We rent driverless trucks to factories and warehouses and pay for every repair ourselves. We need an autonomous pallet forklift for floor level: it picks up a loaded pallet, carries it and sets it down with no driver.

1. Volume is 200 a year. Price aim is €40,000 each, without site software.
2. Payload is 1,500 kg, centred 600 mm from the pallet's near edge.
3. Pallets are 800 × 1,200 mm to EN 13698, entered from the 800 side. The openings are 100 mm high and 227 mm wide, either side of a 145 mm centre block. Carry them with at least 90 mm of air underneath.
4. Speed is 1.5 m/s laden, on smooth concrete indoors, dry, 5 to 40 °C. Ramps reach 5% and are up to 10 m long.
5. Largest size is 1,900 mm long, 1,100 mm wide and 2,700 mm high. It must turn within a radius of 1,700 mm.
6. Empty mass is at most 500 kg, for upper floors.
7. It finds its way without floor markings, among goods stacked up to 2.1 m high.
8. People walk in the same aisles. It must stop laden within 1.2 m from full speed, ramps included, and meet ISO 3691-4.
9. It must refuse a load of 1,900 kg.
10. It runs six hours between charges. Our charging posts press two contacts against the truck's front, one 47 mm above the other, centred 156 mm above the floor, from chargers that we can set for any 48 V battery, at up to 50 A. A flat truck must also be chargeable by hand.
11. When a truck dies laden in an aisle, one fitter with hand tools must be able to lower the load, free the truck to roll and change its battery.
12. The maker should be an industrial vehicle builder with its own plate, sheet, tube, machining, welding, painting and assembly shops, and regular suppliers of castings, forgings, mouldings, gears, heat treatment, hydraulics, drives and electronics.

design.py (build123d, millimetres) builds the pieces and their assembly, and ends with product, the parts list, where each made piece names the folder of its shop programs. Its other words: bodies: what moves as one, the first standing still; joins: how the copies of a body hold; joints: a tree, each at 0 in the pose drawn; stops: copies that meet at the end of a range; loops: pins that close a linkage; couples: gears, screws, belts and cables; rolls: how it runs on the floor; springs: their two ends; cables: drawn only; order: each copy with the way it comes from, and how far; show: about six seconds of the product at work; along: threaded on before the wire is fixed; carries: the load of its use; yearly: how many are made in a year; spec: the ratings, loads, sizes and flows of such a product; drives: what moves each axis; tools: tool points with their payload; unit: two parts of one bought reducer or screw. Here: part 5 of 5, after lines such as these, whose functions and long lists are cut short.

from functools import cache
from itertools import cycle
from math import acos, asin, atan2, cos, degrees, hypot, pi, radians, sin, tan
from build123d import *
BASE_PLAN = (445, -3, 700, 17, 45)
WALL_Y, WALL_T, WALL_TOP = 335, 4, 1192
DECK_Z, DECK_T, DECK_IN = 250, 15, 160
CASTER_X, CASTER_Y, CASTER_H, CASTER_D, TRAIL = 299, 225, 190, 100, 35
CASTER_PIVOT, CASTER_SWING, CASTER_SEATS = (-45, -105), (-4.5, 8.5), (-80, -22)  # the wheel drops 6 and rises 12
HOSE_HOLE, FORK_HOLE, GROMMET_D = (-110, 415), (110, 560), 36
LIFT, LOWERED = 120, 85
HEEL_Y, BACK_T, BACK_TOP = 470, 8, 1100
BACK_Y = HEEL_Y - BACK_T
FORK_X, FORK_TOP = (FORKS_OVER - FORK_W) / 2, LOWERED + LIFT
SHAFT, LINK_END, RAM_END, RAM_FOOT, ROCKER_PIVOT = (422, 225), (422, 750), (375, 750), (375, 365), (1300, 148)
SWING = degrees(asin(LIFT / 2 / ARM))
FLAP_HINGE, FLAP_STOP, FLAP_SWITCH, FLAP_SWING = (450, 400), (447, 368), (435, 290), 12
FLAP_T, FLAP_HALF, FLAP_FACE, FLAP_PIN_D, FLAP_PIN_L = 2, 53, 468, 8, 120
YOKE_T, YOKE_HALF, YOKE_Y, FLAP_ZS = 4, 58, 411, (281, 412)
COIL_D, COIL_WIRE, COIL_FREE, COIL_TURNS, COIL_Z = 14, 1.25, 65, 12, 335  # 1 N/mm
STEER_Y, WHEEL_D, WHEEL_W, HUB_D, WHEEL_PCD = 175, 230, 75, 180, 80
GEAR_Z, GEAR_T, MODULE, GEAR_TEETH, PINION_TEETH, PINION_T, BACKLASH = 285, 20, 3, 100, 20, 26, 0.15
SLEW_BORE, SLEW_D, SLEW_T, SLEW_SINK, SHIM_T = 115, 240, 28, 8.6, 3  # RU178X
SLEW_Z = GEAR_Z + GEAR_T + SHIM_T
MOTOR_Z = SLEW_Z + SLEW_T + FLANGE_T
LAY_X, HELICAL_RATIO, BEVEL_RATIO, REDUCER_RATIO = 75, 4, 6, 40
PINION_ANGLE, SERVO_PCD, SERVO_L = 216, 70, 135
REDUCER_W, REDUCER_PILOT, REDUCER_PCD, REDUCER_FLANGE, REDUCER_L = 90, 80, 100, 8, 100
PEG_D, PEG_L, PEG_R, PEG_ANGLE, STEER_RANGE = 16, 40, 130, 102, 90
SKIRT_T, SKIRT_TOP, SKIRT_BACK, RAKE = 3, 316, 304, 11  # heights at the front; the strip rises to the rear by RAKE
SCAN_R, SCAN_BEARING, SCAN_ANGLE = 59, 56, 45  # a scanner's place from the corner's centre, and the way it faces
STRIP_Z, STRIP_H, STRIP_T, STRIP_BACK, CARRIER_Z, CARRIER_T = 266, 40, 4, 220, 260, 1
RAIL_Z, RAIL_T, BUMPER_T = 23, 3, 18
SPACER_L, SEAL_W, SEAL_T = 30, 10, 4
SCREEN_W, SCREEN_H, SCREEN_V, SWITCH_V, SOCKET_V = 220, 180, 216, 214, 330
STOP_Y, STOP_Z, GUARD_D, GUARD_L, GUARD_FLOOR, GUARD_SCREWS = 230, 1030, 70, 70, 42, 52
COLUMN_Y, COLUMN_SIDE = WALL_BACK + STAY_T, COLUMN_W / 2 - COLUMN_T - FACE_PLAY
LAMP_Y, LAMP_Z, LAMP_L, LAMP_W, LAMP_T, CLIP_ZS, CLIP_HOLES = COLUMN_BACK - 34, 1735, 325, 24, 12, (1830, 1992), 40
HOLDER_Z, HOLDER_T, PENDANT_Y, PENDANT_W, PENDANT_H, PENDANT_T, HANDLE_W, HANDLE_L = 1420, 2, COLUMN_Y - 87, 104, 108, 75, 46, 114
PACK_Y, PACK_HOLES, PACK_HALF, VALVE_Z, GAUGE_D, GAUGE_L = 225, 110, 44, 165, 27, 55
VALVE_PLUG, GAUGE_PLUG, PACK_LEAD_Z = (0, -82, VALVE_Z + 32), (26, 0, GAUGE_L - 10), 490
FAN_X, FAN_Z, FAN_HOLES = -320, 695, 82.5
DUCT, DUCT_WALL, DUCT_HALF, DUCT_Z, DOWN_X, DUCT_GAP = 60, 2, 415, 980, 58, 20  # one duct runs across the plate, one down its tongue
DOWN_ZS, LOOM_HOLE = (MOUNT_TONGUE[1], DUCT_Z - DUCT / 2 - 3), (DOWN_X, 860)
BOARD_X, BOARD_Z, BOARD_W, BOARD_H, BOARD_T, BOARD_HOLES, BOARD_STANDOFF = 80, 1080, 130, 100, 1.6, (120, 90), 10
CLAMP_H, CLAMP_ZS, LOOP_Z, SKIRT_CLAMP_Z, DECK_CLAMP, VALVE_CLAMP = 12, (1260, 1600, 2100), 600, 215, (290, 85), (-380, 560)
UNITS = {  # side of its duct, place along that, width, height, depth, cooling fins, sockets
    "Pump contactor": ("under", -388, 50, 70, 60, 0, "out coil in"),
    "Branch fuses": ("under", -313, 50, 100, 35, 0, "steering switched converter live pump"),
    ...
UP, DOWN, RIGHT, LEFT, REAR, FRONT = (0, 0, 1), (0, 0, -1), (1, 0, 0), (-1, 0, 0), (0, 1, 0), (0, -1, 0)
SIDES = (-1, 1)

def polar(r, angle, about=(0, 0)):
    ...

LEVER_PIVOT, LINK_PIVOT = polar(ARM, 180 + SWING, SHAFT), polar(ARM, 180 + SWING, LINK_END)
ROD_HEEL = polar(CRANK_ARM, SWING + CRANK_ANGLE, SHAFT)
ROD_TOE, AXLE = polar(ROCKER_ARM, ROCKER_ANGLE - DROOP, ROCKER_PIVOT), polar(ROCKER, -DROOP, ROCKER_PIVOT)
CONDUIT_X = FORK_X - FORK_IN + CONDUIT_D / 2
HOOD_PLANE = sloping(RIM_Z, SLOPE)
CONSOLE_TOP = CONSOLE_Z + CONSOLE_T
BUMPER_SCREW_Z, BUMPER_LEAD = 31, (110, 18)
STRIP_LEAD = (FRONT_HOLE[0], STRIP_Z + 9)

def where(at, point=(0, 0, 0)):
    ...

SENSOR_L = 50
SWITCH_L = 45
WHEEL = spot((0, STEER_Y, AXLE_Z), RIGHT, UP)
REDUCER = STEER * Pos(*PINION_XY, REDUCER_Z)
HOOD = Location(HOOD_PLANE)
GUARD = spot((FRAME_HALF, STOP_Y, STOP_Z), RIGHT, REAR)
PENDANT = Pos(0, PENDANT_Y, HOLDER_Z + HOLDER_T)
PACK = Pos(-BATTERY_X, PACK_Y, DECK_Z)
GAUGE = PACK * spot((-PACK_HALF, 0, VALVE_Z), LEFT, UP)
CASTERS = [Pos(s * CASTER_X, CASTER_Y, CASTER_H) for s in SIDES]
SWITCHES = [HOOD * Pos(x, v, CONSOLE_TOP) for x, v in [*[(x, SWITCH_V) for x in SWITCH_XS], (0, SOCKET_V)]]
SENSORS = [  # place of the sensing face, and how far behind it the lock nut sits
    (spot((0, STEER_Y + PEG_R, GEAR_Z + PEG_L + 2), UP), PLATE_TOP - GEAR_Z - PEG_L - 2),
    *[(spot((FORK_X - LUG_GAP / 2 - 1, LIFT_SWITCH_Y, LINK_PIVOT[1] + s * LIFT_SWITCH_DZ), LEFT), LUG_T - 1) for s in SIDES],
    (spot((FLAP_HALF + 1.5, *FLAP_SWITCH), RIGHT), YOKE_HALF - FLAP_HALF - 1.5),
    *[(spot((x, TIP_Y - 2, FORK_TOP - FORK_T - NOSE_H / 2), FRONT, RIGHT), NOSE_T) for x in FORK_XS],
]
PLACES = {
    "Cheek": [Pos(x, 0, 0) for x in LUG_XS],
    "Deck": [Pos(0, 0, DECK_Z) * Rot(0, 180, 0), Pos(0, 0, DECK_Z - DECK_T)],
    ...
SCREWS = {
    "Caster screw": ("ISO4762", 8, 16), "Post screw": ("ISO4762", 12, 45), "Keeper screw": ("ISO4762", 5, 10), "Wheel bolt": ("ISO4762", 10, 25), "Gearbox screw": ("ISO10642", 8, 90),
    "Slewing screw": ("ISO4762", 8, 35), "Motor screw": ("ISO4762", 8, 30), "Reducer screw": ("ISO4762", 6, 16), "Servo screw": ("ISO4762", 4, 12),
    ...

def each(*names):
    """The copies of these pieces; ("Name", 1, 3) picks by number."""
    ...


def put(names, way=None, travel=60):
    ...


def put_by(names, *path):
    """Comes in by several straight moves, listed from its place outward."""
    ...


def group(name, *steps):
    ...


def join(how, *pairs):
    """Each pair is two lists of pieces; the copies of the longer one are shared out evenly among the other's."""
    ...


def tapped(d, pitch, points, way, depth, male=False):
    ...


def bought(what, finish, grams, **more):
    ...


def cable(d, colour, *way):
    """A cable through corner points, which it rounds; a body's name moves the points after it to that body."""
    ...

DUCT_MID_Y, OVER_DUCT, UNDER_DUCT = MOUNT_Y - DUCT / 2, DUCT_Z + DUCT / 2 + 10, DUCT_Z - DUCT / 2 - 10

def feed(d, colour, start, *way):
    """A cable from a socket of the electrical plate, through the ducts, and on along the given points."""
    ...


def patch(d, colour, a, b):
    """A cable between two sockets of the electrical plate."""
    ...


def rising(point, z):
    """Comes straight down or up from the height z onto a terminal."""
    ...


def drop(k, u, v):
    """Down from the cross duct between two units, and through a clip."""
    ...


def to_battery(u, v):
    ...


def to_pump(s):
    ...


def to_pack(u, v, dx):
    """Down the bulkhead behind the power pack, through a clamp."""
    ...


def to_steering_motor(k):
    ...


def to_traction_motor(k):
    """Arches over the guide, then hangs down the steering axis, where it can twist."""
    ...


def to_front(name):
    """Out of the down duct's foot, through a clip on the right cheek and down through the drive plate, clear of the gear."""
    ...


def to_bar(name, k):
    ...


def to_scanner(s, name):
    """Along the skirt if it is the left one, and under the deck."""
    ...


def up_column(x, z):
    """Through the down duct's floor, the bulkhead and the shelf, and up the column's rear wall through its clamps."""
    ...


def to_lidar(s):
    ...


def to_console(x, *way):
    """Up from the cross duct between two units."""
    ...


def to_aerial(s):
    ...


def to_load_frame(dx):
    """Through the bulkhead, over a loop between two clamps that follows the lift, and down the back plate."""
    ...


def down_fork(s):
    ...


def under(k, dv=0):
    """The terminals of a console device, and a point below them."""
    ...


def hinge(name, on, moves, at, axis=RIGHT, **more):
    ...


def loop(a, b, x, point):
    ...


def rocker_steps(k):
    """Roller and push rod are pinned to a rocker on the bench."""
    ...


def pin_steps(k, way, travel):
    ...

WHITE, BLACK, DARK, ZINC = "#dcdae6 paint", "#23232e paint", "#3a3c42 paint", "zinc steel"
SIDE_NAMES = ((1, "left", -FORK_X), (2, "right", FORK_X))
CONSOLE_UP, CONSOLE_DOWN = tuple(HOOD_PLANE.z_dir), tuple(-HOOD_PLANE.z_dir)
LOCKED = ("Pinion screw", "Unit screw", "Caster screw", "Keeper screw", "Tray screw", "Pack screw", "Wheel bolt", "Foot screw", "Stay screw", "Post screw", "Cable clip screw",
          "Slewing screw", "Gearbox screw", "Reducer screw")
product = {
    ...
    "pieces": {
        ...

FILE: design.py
        "Cable clamp": bought("self-adhesive flat cable clamp 36 x 16", "black plastic", 4, material="PA6"),
        "Conduit bush": bought("push-in cable grommet sleeve 6 x 9 x 12", "black rubber", 0.5, material="TPE"),
        "Cable lug": bought("insulated crimp ring terminal 16 mm2, M6", "nickel", 6, material="copper"),
        "Contact washer": bought("DIN 6796 conical spring washer 6, pressed flat", ZINC, 1.4),
        "Terminal cap": bought("push-on insulating terminal cap 16 x 23", "black rubber", 3, material="TPE"),
        "Levelling screw": {"bought": "ISO4017 M8x70"},
        "Cover screw": bought("flanged button head screw M5 x 10, black", "blackened steel", 3, threads=tapped(5, 0.8, [(0, 0, 0)], DOWN, 10, True)),
        "Contact nut": {"bought": "ISO4032 M6"},
        "Console nut": bought("serrated flange nut M4", ZINC, 1.2, threads=tapped(4, 0.7, [(0, 0, 0)], UP, 4.6)),
        "Levelling nut": {"bought": "ISO4032 M8"},
        "Console stud": {"bought": "STUD M4x12"},
        "Console spacer": bought(f"hexagon spacer M4 x {SPACER_L}, tapped at both ends", ZINC, 7, threads=tapped(4, 0.7, [(0, 0, 0)], UP, SPACER_L)),
        **{name: {"bought": "CLINCH M5"} for name in ("Cover nut", "Frame nut")},
        **{name: {"bought": "CLINCH M6"} for name in ("Stay nut", "Wall nut")},
        **{name: {"bought": "CLINCH M4"} for name in ("Column nut", "Holder nut", "Block nut")},
        "Plate standoff": {"bought": "STANDOFF M6x14"},
        "Spring spigot": {"bought": "STANDOFF M6x12"},
        "Board standoff": {"bought": f"STANDOFF M3x{BOARD_STANDOFF}"},
        **{name: {"bought": f"{standard} {'' if standard == 'TAPPING' else 'M'}{d}x{length}" + " with thread lock" * (name in LOCKED)} for name, (standard, d, length) in SCREWS.items()},
    },
    "bodies": {
        "frame": each("Base plate", "Bulkhead"),
        "steered unit": each("Gearcase", "Ring gear", "Gear shim", ("Steering peg", 1), "Slewing inner ring", "Motor flange", "Gearbox screw", "Traction motor", "Motor screw"),
        "drive wheel": each("Wheel shaft", "Wheel hub", "Tyre", "Wheel bolt"),
        "layshaft": each("Layshaft"),
        "traction rotor": each("Traction rotor", "Input shaft"),
        "pinion": each("Reducer output", "Pinion", "Pinion key", "Pinion washer", "Pinion screw"),
        "steering rotor": each("Steering rotor", "Reducer input"),
        "barrel": each("Cylinder barrel"),
        "ram": each("Cylinder ram"),
        "load frame": each("Back plate", "Side plate", "Heel bar", "Head beam", "Ram lug", "Link lug", "Fork", "Heel gusset", "Fork nose", "Conduit", "Conduit bush", "Doubler", "Lever shaft", "Pivot pin",
                           "Flap yoke", "Flap pin", "Flap spring", ("Spring spigot", 1), ("Cable clamp", 5), ("Link pin", 6, 7, 8), ("Keeper screw", 6, 7, 8), ("Spring pin", 3, 4, 7, 8),
                           ("Proximity switch", 4), "Fork tip sensor", ("Sensor nut", 4, 5, 6)),
        "flap": each("Pallet flap", ("Spring spigot", 2)),
        "lever": each("Lever tube", "Crank", "Lever bush", ("Pivot bush", 1, 2), "Heel pin", ("Spring pin", 9, 10)),
        **{name: copies for k, side, _ in SIDE_NAMES for name, copies in {
            f"{side} link": each(("Upper link", k), ("Pivot bush", 1 + 2 * k, 2 + 2 * k)),
            f"{side} rod": each(("Push rod", k), ("Rod eye", k), ("Left-hand nut", k), ("Rod adjuster", k), ("Rod nut", k), ("Clevis", k), ("Heel bush", 2 * k - 1, 2 * k), ("Toe pin", k), ("Spring pin", k)),
            f"{side} rocker": each(("Rocker", k), ("Pivot bush", 5 + 2 * k, 6 + 2 * k), ("Toe bush", 2 * k - 1, 2 * k), ("Spring pin", 4 + k), ("Roller axle", k), ("Bearing spacer", k),
                                   ("Roller bearing inner ring", 2 * k - 1, 2 * k)),
            f"{side} roller": each(("Load roller", k), ("Roller bearing outer ring", 2 * k - 1, 2 * k)),
            f"{side} caster fork": each(("Caster fork", k), ("Caster spring", k)),
            f"{side} caster arm": each(("Caster arm", k)),
            f"{side} caster wheel": each(("Caster wheel", k)),
        }.items()},
    },
    "joins": [
        # MIG fillets; stitched on sheet
        # forks, gussets and heel bar are welded through to the back plate; their bevels aren't drawn
        *join("weld", (["Base plate", "Cheek", "Deck", "Cross beam", "Foot lug", "Shelf", "Column rib", "Column stay", "Aerial tab"], "Bulkhead"), (["Cheek", "Left scan liner", "Right scan liner", "Bumper rail"], "Base plate"),
              ("Cheek", "Deck"), ("Caster bracket", "Deck"), (["Foot lug", "Column rib"], "Cross beam"), ("Column rib", "Shelf"), ("Side plate", "Heel bar"), ("Conduit", "Fork"),
              (["Side plate", "Heel bar", "Head beam", "Ram lug", "Link lug", "Fork", "Flap yoke"], "Back plate"), (["Side plate", "Ram lug", "Link lug"], "Head beam"), ("Fork nose", "Fork"), ("Doubler", "Fork"),
              ("Heel gusset", "Fork"), ("Heel gusset", "Back plate"),
              ("Crank", "Lever tube"), ("Rod eye", "Push rod"), ("Drive post", ("Deck", 1, 2, 1, 2)), (["Skirt lug", "Cover lip"], "Skirt"), (["Column front", "Column foot", "Column cap"], "Column"), ("Column front", "Column foot"),
              ("Cover rib", "Front cover"), ("Console rim", "Console frame")),
        *join("press", ("Pivot bush", ["Crank", ("Upper link", 1, 1, 2, 2), ("Rocker", 1, 1, 2, 2)]), ("Lever bush", "Lever tube"), ("Heel bush", "Clevis"), ("Toe bush", "Rocker"),
              ("Spring pin", ["Toe pin", "Pivot pin", "Roller axle", ("Lever shaft", 1, 1), "Heel pin"]), ("Roller bearing outer ring", "Load roller"),
              ("Steering peg", ["Ring gear", ("Drive plate", 1, 1)]), ("Cover nut", ["Cover lip", "Console frame"]), ("Frame nut", "Console frame"), ("Stay nut", "Column front"), ("Holder nut", "Column face"), ("Console stud", "Console plate"),
              ("Conduit bush", "Conduit"), ("Wall nut", "Bulkhead"), ("Column nut", "Column"), ("Block nut", "Skirt"),
              ("Grommet", [("Bulkhead", 1, 1, 1), "Drive plate", "Cable guide"]), (["Lead grommet", "Cap grommet"], ["Base plate", "Skirt", ("Bulkhead", 1, 1), "Column cap"]),
              ("Beam plug", "Cross beam"), ("Plate standoff", "Bulkhead"), ("Board standoff", "Electrical plate"), ("Terminal cap", "Contact sleeve"),
              ("Flap pin", "Flap yoke"), ("Spring spigot", ["Flap yoke", "Pallet flap"])),
        *join("snap", ("Cross duct lid", "Cross duct"), ("Down duct lid", "Down duct")),
        # grommets and plugs hold by their lips and ribs, which aren't drawn
        # acrylic foam tape
        *join("glue", ("Strip carrier", "Skirt"), ("Light strip", "Strip carrier"), ("Shoulder", "Console hood"), ("Battery pad", "Battery strap"), ("Hood seal", "Console rim"),
              ("Cable clamp", [("Column", 1, 1, 1), "Bulkhead", "Back plate", "Bulkhead", "Deck", ("Skirt", 1, 1, 1)])),
        *join("rests", ("Pendant", "Pendant holder")),
    ],
    "joints": [
        hinge("steering", "frame", "steered unit", (0, STEER_Y, SLEW_Z + SLEW_T / 2), UP, range=[-STEER_RANGE, STEER_RANGE]),
        hinge("pinion", "frame", "pinion", where(REDUCER), UP),
        hinge("steering rotor", "frame", "steering rotor", where(REDUCER, (0, 0, REDUCER_L)), UP),
        hinge("traction", "steered unit", "drive wheel", where(WHEEL)),
        hinge("layshaft", "steered unit", "layshaft", (LAY_X, STEER_Y, 220), UP),
        hinge("traction rotor", "steered unit", "traction rotor", (0, STEER_Y, MOTOR_Z), UP),
        hinge("cylinder foot", "frame", "barrel", (0, *RAM_FOOT)),
        {"name": "lift", "type": "slide", "on": "barrel", "moves": "ram", "at": [0, RAM_FOOT[0], RAM_FOOT[1] + 200], "axis": list(UP), "range": [-LIFT, 0]},
        hinge("cylinder head", "ram", "load frame", (0, *RAM_END)),
        hinge("lever", "load frame", "lever", (0, *SHAFT)),
        hinge("flap", "load frame", "flap", (0, *FLAP_HINGE), range=[-FLAP_SWING, 0]),
        *[joint for k, side, x in SIDE_NAMES for joint in (
            hinge(f"{side} link", "load frame", f"{side} link", (x, *LINK_END)),
            hinge(f"{side} rod", "lever", f"{side} rod", (x, *ROD_HEEL)),
            hinge(f"{side} rocker", "load frame", f"{side} rocker", (x, *ROCKER_PIVOT)),
            hinge(f"{side} roller", f"{side} rocker", f"{side} roller", (x, *AXLE)),
            hinge(f"{side} caster swivel", "frame", f"{side} caster fork", where(CASTERS[k - 1], (0, 0, -18)), UP),
            hinge(f"{side} caster arm", f"{side} caster fork", f"{side} caster arm", where(CASTERS[k - 1], (0, *CASTER_PIVOT)), range=list(CASTER_SWING)),
            hinge(f"{side} caster wheel", f"{side} caster arm", f"{side} caster wheel", where(PLACES["Caster wheel"][k - 1])))],
    ],
    "loops": [loop("lever", "frame", FORK_X, LEVER_PIVOT), *[pin for _, side, x in SIDE_NAMES for pin in (loop(f"{side} link", "frame", x, LINK_PIVOT), loop(f"{side} rod", f"{side} rocker", x, ROD_TOE))]],
    "stops": [
        *[{"joint": f"{side} caster arm", "at": at, "between": [f"Caster arm-{k}", f"Caster fork-{k}"]} for k, side, _ in SIDE_NAMES for at in CASTER_SWING],
        *[{"joint": "flap", "at": at, "between": ["Pallet flap-1", "Flap pin-2"]} for at in (-FLAP_SWING, 0)],
        {"joint": "lift", "at": -LIFT, "between": ["Cylinder ram-1", "Cylinder barrel-1"]},
        {"joint": "lift", "at": 0, "between": ["Cylinder ram-1", "Cylinder barrel-1"]},
    ],
    "couples": [
        {"follows": "pinion", "drive": "steering", "ratio": -GEAR_TEETH / PINION_TEETH, "between": ["Pinion-1", "Ring gear-1"]},
        {"follows": "steering rotor", "drive": "pinion", "ratio": REDUCER_RATIO, "between": ["Reducer input-1", "Reducer output-1"], "unit": True},
        {"follows": "layshaft", "drive": "traction", "ratio": -BEVEL_RATIO, "between": ["Layshaft-1", "Wheel shaft-1"], "unit": True},
        {"follows": "traction rotor", "drive": "layshaft", "ratio": -HELICAL_RATIO, "between": ["Input shaft-1", "Layshaft-1"], "unit": True},
    ],
    # The drive unit is fast to the frame and the casters are sprung, so the drive wheel's load grows with the payload: 2.5 kN empty, 6.2 kN laden.
    "springs": [
        *[{"copy": f"Caster spring-{k}", "from": [f"{side} caster arm", list(where(CASTERS[k - 1], (0, TRAIL, CASTER_SEATS[0])))],
           "to": [f"{side} caster fork", list(where(CASTERS[k - 1], (0, TRAIL, CASTER_SEATS[1])))]} for k, side, _ in SIDE_NAMES],
        {"copy": "Flap spring-1", "from": ["load frame", [0, YOKE_Y + YOKE_T, COIL_Z]], "to": ["flap", [0, FLAP_FACE - FLAP_T, COIL_Z]]},
    ],
    "drives": [
        {"joint": "traction", "by": ["Traction motor-1", "Traction rotor-1"], "rated": 105, "peak": 260, "speed": 750, "brake": True},
        {"joint": "steering", "by": ["Steering motor-1", "Steering rotor-1"], "rated": 200, "peak": 450, "speed": 90, "brake": False},
        {"joint": "lift", "by": ["Cylinder barrel-1", "Cylinder ram-1"], "rated": 19200, "peak": 20100, "speed": 40, "brake": True},
    ],
    "tools": [{"on": "Fork-2", "at": [0, HEEL_Y + 600, FORK_TOP], "payload_kg": 1500}],
    "carries": [{"on": each("Fork"), "newtons": 14700}],
    "rolls": {"along": list(FRONT), "driven_by": "traction",
              "wheels": [["traction", "Tyre-1"], *[wheel for k, side, _ in SIDE_NAMES for wheel in ([f"{side} roller", f"Load roller-{k}"], [f"{side} caster wheel", f"Caster wheel-{k}"])]]},
    # 51.2 V, 125 A: battery, fuse, isolator, main contactor, traction drive (100 A peak, 16 mm2). Each load returns to the negative bar, and that to the battery.
    # The precharge unit bridges the main contactor and fills the drives' capacitors at 1.1 A; the contactor closes a second later.
    # Branch fuses: behind the main contactor, 50 A for the pump contactor (10 mm2) and 30 A for the steering drive (4 mm2); behind the isolator, 10 A for the converter (1.5 mm2).
    # Charging, 46 A (16 mm2): bars, charge contactor, diode, fuse. The diode keeps the bars dead even if the contactor sticks. A flat truck is charged at the socket, which needs no 24 V.
    # 24 V, 10 A: converter, turned on by the key, to computer, navigation scanner, safety controller, vehicle board and both drives' logic. Their multicore cables carry supply, return and signals.
    # Traction drive and steering drive: motor, encoder. CAN: battery, computer, vehicle board, traction drive, steering drive.
    # Computer: navigation scanner, screen, radio with two aerials, pendant.
    # Safety controller, in: stop button, bumper, both corner scanners, the console's switches, both safety encoders, the three contactors' feedback contacts,
    # the brake's two release switches, the pressure switch and the charging socket's pilot contacts, which bar travel while a plug is in.
    # It switches the scanners' fields by speed and steering angle, and trips above 1.5 m/s ahead, or above 0.3 m/s forks first or steered by more than 15 degrees.
    # Out: a scanner's trip takes the torque off both drives and sets the brake at once; stop button and bumper do the same, and drop the main contactor.
    # The brake's two 24 V coils, 1 A each, hang on the controller alone, which switches both poles. A stage that doesn't close, or a latched hand release, bars travel.
    # Both stages stop the laden truck at 1.7 m/s2. Under 4 MPa (680 kg) a buffered output holds the second off for 0.4 s, so that a light truck doesn't tip.
    # With the mode switch on manual, holding the reset button lifts the brake for pushing; with no power, hand release and lowering knob lie behind the front cover.
    # Lowering valve and pump and charge contactors are asked for by the vehicle board, and switched by the safety controller.
    # The upper lift switch stops the pump short of the cylinder's end; 9.8 MPa (about 1,550 kg, or 1,830 without friction) stops it too, and bars travel until the load is set down.
    # Vehicle board: home, lift and flap switches and fork tip sensors in; those three requests out at 24 V, high side; lights, speaker and fan out, low side.
    "cables": [
        feed(9, "red", ("Fuse holder", "battery"), *to_battery(4.5, 0)),
        patch(9, "red", ("Fuse holder", "out"), ("Isolator", "in")),
        patch(9, "red", ("Isolator", "contactor"), ("Main contactor", "in")),
        patch(9, "red", ("Main contactor", "drive"), ("Traction drive", "plus")),
        patch(9, "red", ("Main contactor", "fuses"), ("Branch fuses", "switched")),
        patch(4, "red", ("Main contactor", "bridge_in"), ("Precharge unit", "in")),
        patch(4, "red", ("Precharge unit", "out"), ("Main contactor", "bridge_out")),
        patch(7, "red", ("Branch fuses", "pump"), ("Pump contactor", "in")),
        patch(5, "red", ("Branch fuses", "steering"), ("Steering drive", "plus")),
        patch(9, "red", ("Isolator", "fuses"), ("Branch fuses", "live")),
        patch(4, "red", ("Branch fuses", "converter"), ("Converter", "plus")),
        feed(7, "red", ("Pump contactor", "out"), *to_pump(-1)),
        feed(9, "black", ("Negative bar", "battery"), *to_battery(-4.5, 0)),
        patch(9, "black", ("Negative bar", "traction"), ("Traction drive", "minus")),
        patch(5, "black", ("Negative bar", "steering"), ("Steering drive", "minus")),
        patch(4, "black", ("Negative bar", "converter"), ("Converter", "minus")),
        feed(7, "black", ("Negative bar", "pump"), *to_pump(1)),
        feed(9, "black", ("Negative bar", "bar"), *to_bar("minus", 0)),
        patch(7, "black", ("Negative bar", "socket"), ("Charging socket", "minus")),
        feed(9, "red", ("Charge contactor", "bar"), *to_bar("plus", 1)),
        patch(9, "red", ("Charge contactor", "out"), ("Charge diode", "contactor")),
        patch(7, "red", ("Charging socket", "plus"), ("Charge diode", "socket")),
        patch(4, "yellow", ("Charging socket", "pilot"), ("Safety controller", "pilot")),
        patch(9, "red", ("Charge diode", "out"), ("Fuse holder", "diode")),
        feed(12, "orange", ("Traction drive", "motor"), *to_traction_motor(0)),
        feed(7, "green", ("Traction drive", "feedback"), *to_traction_motor(1)),
        feed(6, "yellow", ("Safety controller", "speed"), *to_traction_motor(2)),
        feed(6, "yellow", ("Safety controller", "brake"), *to_traction_motor(3)),
        feed(7, "orange", ("Steering drive", "motor"), *to_steering_motor(0)),
        feed(6, "green", ("Steering drive", "feedback"), *to_steering_motor(1)),
        feed(5, "yellow", ("Safety controller", "angle"), *to_steering_motor(2)),
        patch(5, "blue", ("Converter", "board"), ("Vehicle board", "supply")),
        patch(5, "blue", ("Converter", "computer"), ("Navigation computer", "supply")),
        patch(5, "blue", ("Converter", "safety"), ("Safety controller", "supply")),
        patch(4, "blue", ("Converter", "drives"), ("Traction drive", "logic")),
        patch(4, "blue", ("Traction drive", "logic_out"), ("Steering drive", "logic")),
        feed(4, "grey", ("Converter", "key"), *to_console(-223, *under(1, 0)[::-1])),
        patch(5, "purple", ("Navigation computer", "CAN"), ("Vehicle board", "CAN in")),
        patch(5, "purple", ("Vehicle board", "CAN out"), ("Traction drive", "CAN")),
        patch(5, "purple", ("Traction drive", "CAN_out"), ("Steering drive", "CAN")),
        feed(5, "purple", ("Navigation computer", "battery"), *to_battery(0, 6)),
        patch(5, "blue", ("Navigation computer", "radio"), ("Radio", "computer")),
        patch(5, "blue", ("Navigation computer", "safety"), ("Safety controller", "computer")),
        *[patch(4, "yellow", ("Safety controller", key), (name, "coil"))
          for key, name in (("main", "Main contactor"), ("precharge", "Precharge unit"), ("pump", "Pump contactor"), ("charge", "Charge contactor"))],
        patch(4, "yellow", ("Safety controller", "torque"), ("Traction drive", "torque")),
        patch(4, "yellow", ("Traction drive", "torque_out"), ("Steering drive", "torque")),
        patch(5, "grey", ("Vehicle board", "requests"), ("Safety controller", "requests")),
        patch(4, "grey", ("Vehicle board", "speaker"), ("Speaker", "in")),
        feed(4, "grey", ("Safety controller", "valve"), *to_pack(0, -5.5, 3), (VALVE_CLAMP[0] + 3, PACK_Y + VALVE_PLUG[1], PACK_LEAD_Z), *rising(where(PACK, VALVE_PLUG), PACK_LEAD_Z)),
        feed(4, "yellow", ("Safety controller", "pressure"), *to_pack(-4.6, -3, -3), *rising(where(GAUGE, GAUGE_PLUG), PACK_LEAD_Z)),
        feed(4, "grey", ("Vehicle board", "fan"), *drop(0, 4.6, -3), (FAN_X - 68, 305, 750), (FAN_X - 68, WALL_Y - 12, FAN_Z), (FAN_X - 46, WALL_Y - 12, FAN_Z)),
        feed(4, "grey", ("Vehicle board", "strip"), *to_front("strip"), (STRIP_LEAD[0], 36, STRIP_LEAD[1]), (STRIP_LEAD[0], -CARRIER_T, STRIP_LEAD[1])),
        *[feed(4, "grey", ("Vehicle board", f"{side} lamp"), *up_column(s * 9, LAMP_Z - 60), (s * 55, LAMP_Y, LAMP_Z + 20), (s * (COLUMN_SIDE - 6), LAMP_Y, LAMP_Z + 20))
          for s, side in zip(SIDES, ("left", "right"))],
        feed(6, "black", ("Navigation computer", "lidar"), *to_lidar(-1)),
        feed(5, "black", ("Converter", "lidar"), *to_lidar(1)),
        feed(6, "blue", ("Navigation computer", "screen"), *to_console(-76, where(HOOD, (-60, SCREEN_V - 30, -50)), where(HOOD, (-60, SCREEN_V - 30, CONSOLE_TOP - 32)))),
        feed(5, "grey", ("Navigation computer", "pendant"), (7, 305, OVER_DUCT), (7, 305, 1110), where(SWITCHES[6], (0, -6, -SWITCH_L))),
        *[cable(3, "black", *to_aerial(s)) for s in SIDES],
        *[cable(4, "grey", *under(k, 5), *under(k + 1, -5)[::-1]) for k in (0, 1, 3, 4)],
        feed(5, "grey", ("Safety controller", "left_keys"), *to_console(-211, *under(2, 5)[::-1])),
        feed(5, "grey", ("Safety controller", "right_keys"), *to_console(240, *under(3, -5)[::-1])),
        feed(5, "yellow", ("Safety controller", "stop"), *to_console(335, (370, STOP_Y, STOP_Z), where(GUARD, (0, 0, GUARD_FLOOR - SWITCH_L)))),
        *[feed(5, "yellow", ("Safety controller", f"{side}_scanner"), *to_scanner(s, side)) for s, side in zip(SIDES, ("left", "right"))],
        feed(4, "yellow", ("Safety controller", "bumper"), *to_front("bumper"), *[(BUMPER_LEAD[0], SKIRT_T + 4.5, z) for z in (240, 80)], (*BUMPER_LEAD, 62), (*BUMPER_LEAD, BUMPER_SCREW_Z),
             (BUMPER_LEAD[0], BASE_PLAN[1] - RAIL_T, BUMPER_SCREW_Z)),
        feed(4, "grey", ("Vehicle board", "home"), *[(DOWN_X - 20, STEER_Y + PEG_R, DOWN_ZS[0] + dz) for dz in (20, -30)], *rising(where(SENSORS[0][0], (0, 0, SENSOR_L)), 410)),
        *[feed(4, "grey", ("Vehicle board", name), where(at, (0, 0, SENSOR_L))) for name, (at, _) in zip(("lift low", "lift high"), SENSORS[1:3])],
        feed(4, "grey", ("Vehicle board", "flap"), *to_load_frame(8), where(SENSORS[3][0], (0, 0, SENSOR_L + 30)), where(SENSORS[3][0], (0, 0, SENSOR_L))),
        feed(4, "grey", ("Vehicle board", "left tip"), *to_load_frame(-8)[:-1], *[(x, BACK_Y - CLAMP_H / 2, 450) for x in (FORK_HOLE[0] - 8, -CONDUIT_X)], *down_fork(-1)),
        feed(4, "grey", ("Vehicle board", "right tip"), *to_load_frame(0), *down_fork(1)),
        # hydraulic hose SAE 100R7, DN6, 19 MPa, with G1/4 ends
        cable(12, "black", where(PACK, (66, 35, HOSE_HOLE[1] - DECK_Z)), (HOSE_HOLE[0], PACK_Y + 35, HOSE_HOLE[1]), (HOSE_HOLE[0], RAM_FOOT[0] + 4, HOSE_HOLE[1]), "barrel", (-46, RAM_FOOT[0], HOSE_HOLE[1])),

        # the pendant's spiral cord, drawn as the tube that it fills
        {"d": 18, "finish": "#2b2733 rubber", "through": [["frame", list(where(PENDANT, (0, 28, -HANDLE_L))), list(DOWN)], *[
            ["frame", list(where(HOOD, point)), list(HOOD_PLANE.from_local_coords(Vector(way)) - HOOD_PLANE.origin)] for point, way in (
                ((-55, 325, 72), (-0.8, -0.4, -0.4)), ((-132, 250, 44), (-0.45, -0.9, -0.1)), ((-158, 130, 40), (0, -1, 0)), ((-98, 42, 39), (1, 0, 0)),
                ((-34, 120, 48), (0.3, 0.95, 0.05)), ((0, SOCKET_V - 11, 48), (0.1, 1, 0)))]]},
    ],
    "order": [
        put("Base plate"),
        group("bulkhead", put("Bulkhead"), put_by([("Wall nut", 1, 2, 3)], (20, 0, 0), (0, 60, 0)), put_by([("Wall nut", 4, 5, 6)], (-20, 0, 0), (0, 60, 0)), put([("Wall nut", 7)], REAR, 80), put("Plate standoff", REAR, 80)),
        put("@bulkhead", REAR, 100), put("Left scan liner", UP, 100), put("Right scan liner", UP, 100), put("Bumper rail", FRONT, 360),
        put("Cheek", UP, 1200), group("left deck", put([("Deck", 1)]), put([("Caster bracket", 1)], DOWN)), put("@left deck", FRONT, 400),
        group("right deck", put([("Deck", 2)]), put([("Caster bracket", 2)], DOWN)), put("@right deck", FRONT, 400),
        put("Cross beam", REAR, 100), put("Foot lug", REAR, 100), put("Shelf", REAR, 150), put("Column rib", REAR, 150), put(["Column stay", "Aerial tab"], REAR, 150), put("Drive post", UP),
        put([("Grommet", 1, 2, 3), ("Lead grommet", 3, 4), ("Cable clamp", 6)], FRONT), put([("Lead grommet", 1)], UP), put([("Cable clamp", 4)], REAR, 150),
        put_by([("Cable clamp", 7, 8)], (0, 0, -20), (0, -150, 0)), put("Aerial", UP), put("Aerial nut", DOWN, 30),
        *[put_by([("Beam plug", k)], (s * 20, 0, 0), (0, 150, 0)) for k, s in enumerate(SIDES, 1)],
        *[step for k, s in enumerate(SIDES, 1) for step in (
            put([("Safety scanner", k), ("Safety scanner window", k)], (*polar(1, s * SCAN_ANGLE - 90), 0), 120),
            put_by([("Scanner screw", 2 * k - 1, 2 * k)], (*polar(15, s * SCAN_ANGLE + 90), 0), (0, 0, 50), (0, -180, 0)))],
        put("Bumper", FRONT, 380), put([("Bumper screw", 1, 2)], REAR, 20), put([("Bumper screw", 3, 4)], RIGHT, 20), put([("Bumper screw", 5, 6)], LEFT, 20),
        group("load frame",
              put("Back plate"), put(["Head beam", "Heel bar"], FRONT, 100), put("Side plate", FRONT, 100), put(["Ram lug", "Link lug"], FRONT, 130),
              group("yoke", put("Flap yoke"), put([("Spring spigot", 1)], FRONT)), put("@yoke", FRONT, 100),
              *[step for k, s in enumerate(SIDES, 1) for step in (
                  group(f"fork {k}", put([("Fork", k)]), put([("Fork nose", k), ("Conduit", k)], DOWN, 80), put([("Doubler", 2 * k - 1, 2 * k)], DOWN), put([("Heel gusset", k)], (-s, 0, 0))),
                  put(f"@fork {k}", REAR, 100))],
              put([("Conduit bush", 1, 3)], FRONT, 100), put_by([("Conduit bush", 2, 4)], (0, 15, 0), (0, 0, -70)),
              *[step for k, s in enumerate(SIDES, 1) for step in (rocker_steps(k), {"put": [f"@rocker {k}"], "path": [[0, 60, 0], [0, 0, -150]]}, put([("Pivot pin", k)], (s, 0, 0), 190))],
              put([("Spring pin", 3, 4)], DOWN),
              group("lever", put("Lever tube"), put([("Crank", 1)], LEFT, 110), put([("Crank", 2)], RIGHT, 110), put([("Lever bush", 1)], LEFT), put([("Lever bush", 2)], RIGHT), put([("Pivot bush", 1, 2)], RIGHT, 30)),
              put("@lever", FRONT, 120), put("Lever shaft", RIGHT, 600), put([("Spring pin", 7, 8)], UP),
              put([("Heel pin", 1)], RIGHT), put([("Heel pin", 2)], LEFT), put([("Spring pin", 9, 10)], (0, *polar(-1, SWING)), 55),
              group("flap", put("Pallet flap"), put([("Spring spigot", 2)], REAR)), put("Flap spring", REAR, 80), put("@flap", REAR, 80), put_by(["Flap pin"], (125, 0, 0), (0, -100, 0)),
              put_by([("Proximity switch", 4)], (10, 0, 0), (0, -80, 0)), put_by([("Sensor nut", 4)], (55, 0, 0), (0, -80, 0)),
              put("Fork tip sensor", REAR), put_by([("Sensor nut", 5, 6)], (0, -55, 0), (0, 0, -80)), put([("Cable clamp", 5)], FRONT, 100),
              put(["Cylinder barrel", "Cylinder ram"], FRONT, 100), *[put_by([(name, 6)], (60, 0, 0), (0, -100, 0)) for name in ("Link pin", "Keeper screw")]),
        put("@load frame", REAR, 320), *pin_steps(1, LEFT, 280), *pin_steps(2, RIGHT, 280), *pin_steps(5, RIGHT, 480),
        *[step for k, s in enumerate(SIDES, 1) for step in (
            group(f"link {k}", put([("Upper link", k)]), put([("Pivot bush", 1 + 2 * k, 2 + 2 * k)], RIGHT, 30)), put(f"@link {k}", (0, *polar(-1, SWING)), 280),
            *pin_steps(2 + k, (s, 0, 0), 280), *pin_steps(6 + k, (s, 0, 0), 280),
            put([(f"Caster {name}", k) for name in ("plate", "fork", "arm", "spring", "wheel")], DOWN, 200))],
        put("Caster screw", DOWN, 180),
        group("drive unit",
              put(["Gearcase", "Input shaft", "Layshaft", "Wheel shaft"]), put(["Wheel hub", "Tyre"], LEFT, 140), put("Wheel bolt", LEFT),
              put("Ring gear", UP, 80), put([("Steering peg", 1)], UP), put("Gear shim", UP),
              group("drive plate", put("Drive plate"), put([("Grommet", 4)], UP), put([("Steering peg", 2, 3)], DOWN),
                    put(["Slewing inner ring", "Slewing outer ring"], DOWN, 80), put("Slewing screw", DOWN, 80),
                    put(["Reducer case", "Reducer output", "Reducer input"], UP, 90), put("Reducer screw", UP, 120), put("Pinion key", (*polar(1, PINION_ANGLE - 180 + 180 / PINION_TEETH), 0), 15),
                    put("Pinion", DOWN), put("Pinion washer", DOWN), put("Pinion screw", DOWN), put([("Proximity switch", 1)], UP), put([("Sensor nut", 1)], UP)),
              put("@drive plate", UP, 120), put("Motor flange", UP, 120), put("Gearbox screw", UP, 150), put(["Traction motor", "Traction rotor"], UP, 100), put("Motor screw", UP, 280),
              put(["Steering motor", "Steering rotor"], UP), put("Servo screw", UP, 160)),
        put("Battery tray", UP), put("@drive unit", UP, 1250), put("Post screw", UP, 300),
        put([("Proximity switch", 2, 3)], LEFT), put([("Sensor nut", 2, 3)], LEFT),
        put_by([("Lead clip", 3)], (20, 0, 0), (0, -300, 0)), put([("Cable clip screw", 3)], RIGHT), put_by(["Loom clip"], (-20, 0, 0), (0, -300, 0)), put([("Cable clip screw", 4)], LEFT),
        group("power pack", put("Power pack"), put("Pressure switch", LEFT)), put("@power pack", UP, 550), put("Pack screw", UP, 400), put("Fan", FRONT), put("Fan screw", FRONT),
        group("electrical plate", put("Electrical plate"), put("Board standoff", REAR), put([*UNITS, "Cable guide"], FRONT, 100), put("Unit screw", FRONT, 90), put([("Grommet", 5)], UP),
              put("Vehicle board", FRONT), put("Board screw", FRONT), put(["Cross duct", "Down duct", ("Lead clip", 1, 2)], FRONT, 80), put(["Duct screw", ("Cable clip screw", 1, 2)], FRONT, 80),
              put(["Cross duct lid", "Down duct lid"], FRONT)),
        {"put": ["@electrical plate"], "path": [[0, -25, 0], [0, 0, 800]]}, put("Plate screw", FRONT, 80),
        group("column",
              put("Column"), group("column front", put("Column front"), put("Stay nut", REAR)), put("@column front", FRONT),
              put("Column foot", DOWN), put("Column cap", UP), put("Cap grommet", UP), put([("Cable clamp", 1, 2, 3)], FRONT, 100),
              put_by([("Column nut", *range(1, 9))], (20, 0, 0), (0, -100, 0)), put_by([("Column nut", *range(9, 17))], (-20, 0, 0), (0, -100, 0)),
              put([("Column lamp", 1)], LEFT), put([("Column lamp", 2)], RIGHT),
              put([("Lamp clip", 1, 2)], LEFT), put([("Lamp clip", 3, 4)], RIGHT), put([("Clip screw", 1, 2, 3, 4)], LEFT), put([("Clip screw", 5, 6, 7, 8)], RIGHT),
              group("lidar", put("Levelling plate"), put(["Navigation scanner", "Navigation scanner window"], UP), put("Lidar screw", DOWN),
                    put("Levelling screw", UP, 90), put([("Levelling nut", 5, 6, 7, 8)], DOWN, 90), put([("Levelling nut", 1, 2, 3, 4)], DOWN)),
              put("@lidar", UP)),
        put("@column", UP, 300), put_by(["Foot screw"], (0, 0, 200), (0, 150, 0)), put("Stay screw", FRONT, 80),
        group("skirt", put("Skirt"), put("Block nut", REAR), put("Skirt lug", UP, 80),
              group("lip", put("Cover lip"), put([("Cover nut", 1)], RIGHT), put([("Cover nut", 2)], LEFT)), put("@lip", UP, 120), put([("Lead grommet", 2), ("Cable clamp", 9, 10, 11)], REAR),
              group("contact", put("Contact block"), put("Contact bar", FRONT), put("Contact sleeve", REAR), put("Contact screw", FRONT)), put("@contact", FRONT), put("Block screw", FRONT),
              put("Cable lug", REAR), put("Contact washer", REAR), put("Contact nut", REAR), put("Terminal cap", REAR)),
        put("@skirt", FRONT, 350), put_by([("Skirt screw", 1, 2)], (0, 0, 110), (0, -120, 0)), *[put_by([("Skirt screw", k)], (0, 0, 190), (s * 100, 0, 0)) for k, s in enumerate(SIDES, 3)],
        group("carrier", put("Strip carrier"), put("Light strip", FRONT, 280)), put("@carrier", FRONT, 350),
        put_by(["Battery"], (0, -30, 0), (0, 0, 110), (0, -350, 0)),  # it comes out over the skirt, once the front cover is off
        group("strap", put("Battery strap"), put([("Battery pad", 1)], DOWN), put([("Battery pad", 2)], REAR)), {"put": ["@strap"], "path": [[0, 0, 25], [0, -50, 0], [0, 0, 75], [0, -350, 0]]},
        put("Tray screw", UP), put("Strap screw", FRONT),
        group("console frame", put("Console frame"), put("Frame nut", FRONT), put([("Cover nut", 3)], RIGHT), put([("Cover nut", 4)], LEFT), put("Console rim", UP, 150), put("Hood seal", CONSOLE_UP),
              group("stop", put("Stop guard"), put("Emergency stop button", RIGHT, 90), put([("Ring nut", 8)], LEFT)), put("@stop", RIGHT), put("Guard screw", LEFT)),
        put("@console frame", UP, 300), put("Frame screw", REAR),
        group("console", put("Console plate"), put("Console stud", CONSOLE_UP), put(["Touchscreen", "Touchscreen glass"], CONSOLE_UP), put("Screen screw", CONSOLE_DOWN),
              put("Console hood", CONSOLE_DOWN), put(["Console nut", "Console spacer"], CONSOLE_DOWN),
              put(["Buzzer", "Key switch", "Mode switch", "Pause button", "Start button", "Reset button", "Pendant socket"], CONSOLE_UP), put([("Ring nut", *range(1, 8))], CONSOLE_DOWN), put("Shoulder", CONSOLE_UP)),
        put("@console", UP, 200), put("Console screw", REAR), put_by(["Spacer screw"], Vector(CONSOLE_DOWN) * 90, (0, -150, 0)),
        group("cover", put("Front cover"), put("Cover rib", REAR, 350)), put("@cover", FRONT, 360), put([("Cover screw", 1, 2)], LEFT), put([("Cover screw", 3, 4)], RIGHT),
        put("Left side panel", LEFT, 200), put("Right side panel", RIGHT, 200), put([("Panel screw", 1, 2, 3)], LEFT), put([("Panel screw", 4, 5, 6)], RIGHT),
        # the leads are laid up the open column, and plugged into lamps and scanner
        group("column face", put("Column face"), put("Holder nut", REAR)), {"put": ["@column face"], "path": [[0, -28, 0], [0, 0, 40], [0, -100, 0]]},
        put([("Face screw", 1, 2, 3, 4)], LEFT), put([("Face screw", 5, 6, 7, 8)], RIGHT),
        put("Pendant holder", FRONT), put("Holder screw", FRONT), put_by(["Pendant", "Pendant grip", "Pendant key", "Pendant red key", "Pendant green key"], (0, 0, 14), (0, -120, 0)),
    ],
    "show": [
        {"move": {"lift": -LIFT}, "seconds": 1.5},
        {"move": {"traction": 400}, "seconds": 1},
        {"move": {"steering": 70}, "seconds": 0.8},
        {"move": {"steering": -70}, "seconds": 1.2},
        {"move": {"steering": 0}, "seconds": 0.8},
        {"move": {"traction": 0}, "seconds": 1},
        {"move": {"lift": 0}, "seconds": 1.5},
        {"light": True, "seconds": 0.3},
        {"move": {"traction": 400}, "seconds": 1},
    ],
    "spec": {"grams": 400000, "size": [1715, None, None], "volts": 51.2, "watts": 330, "run_hours": 6},
}
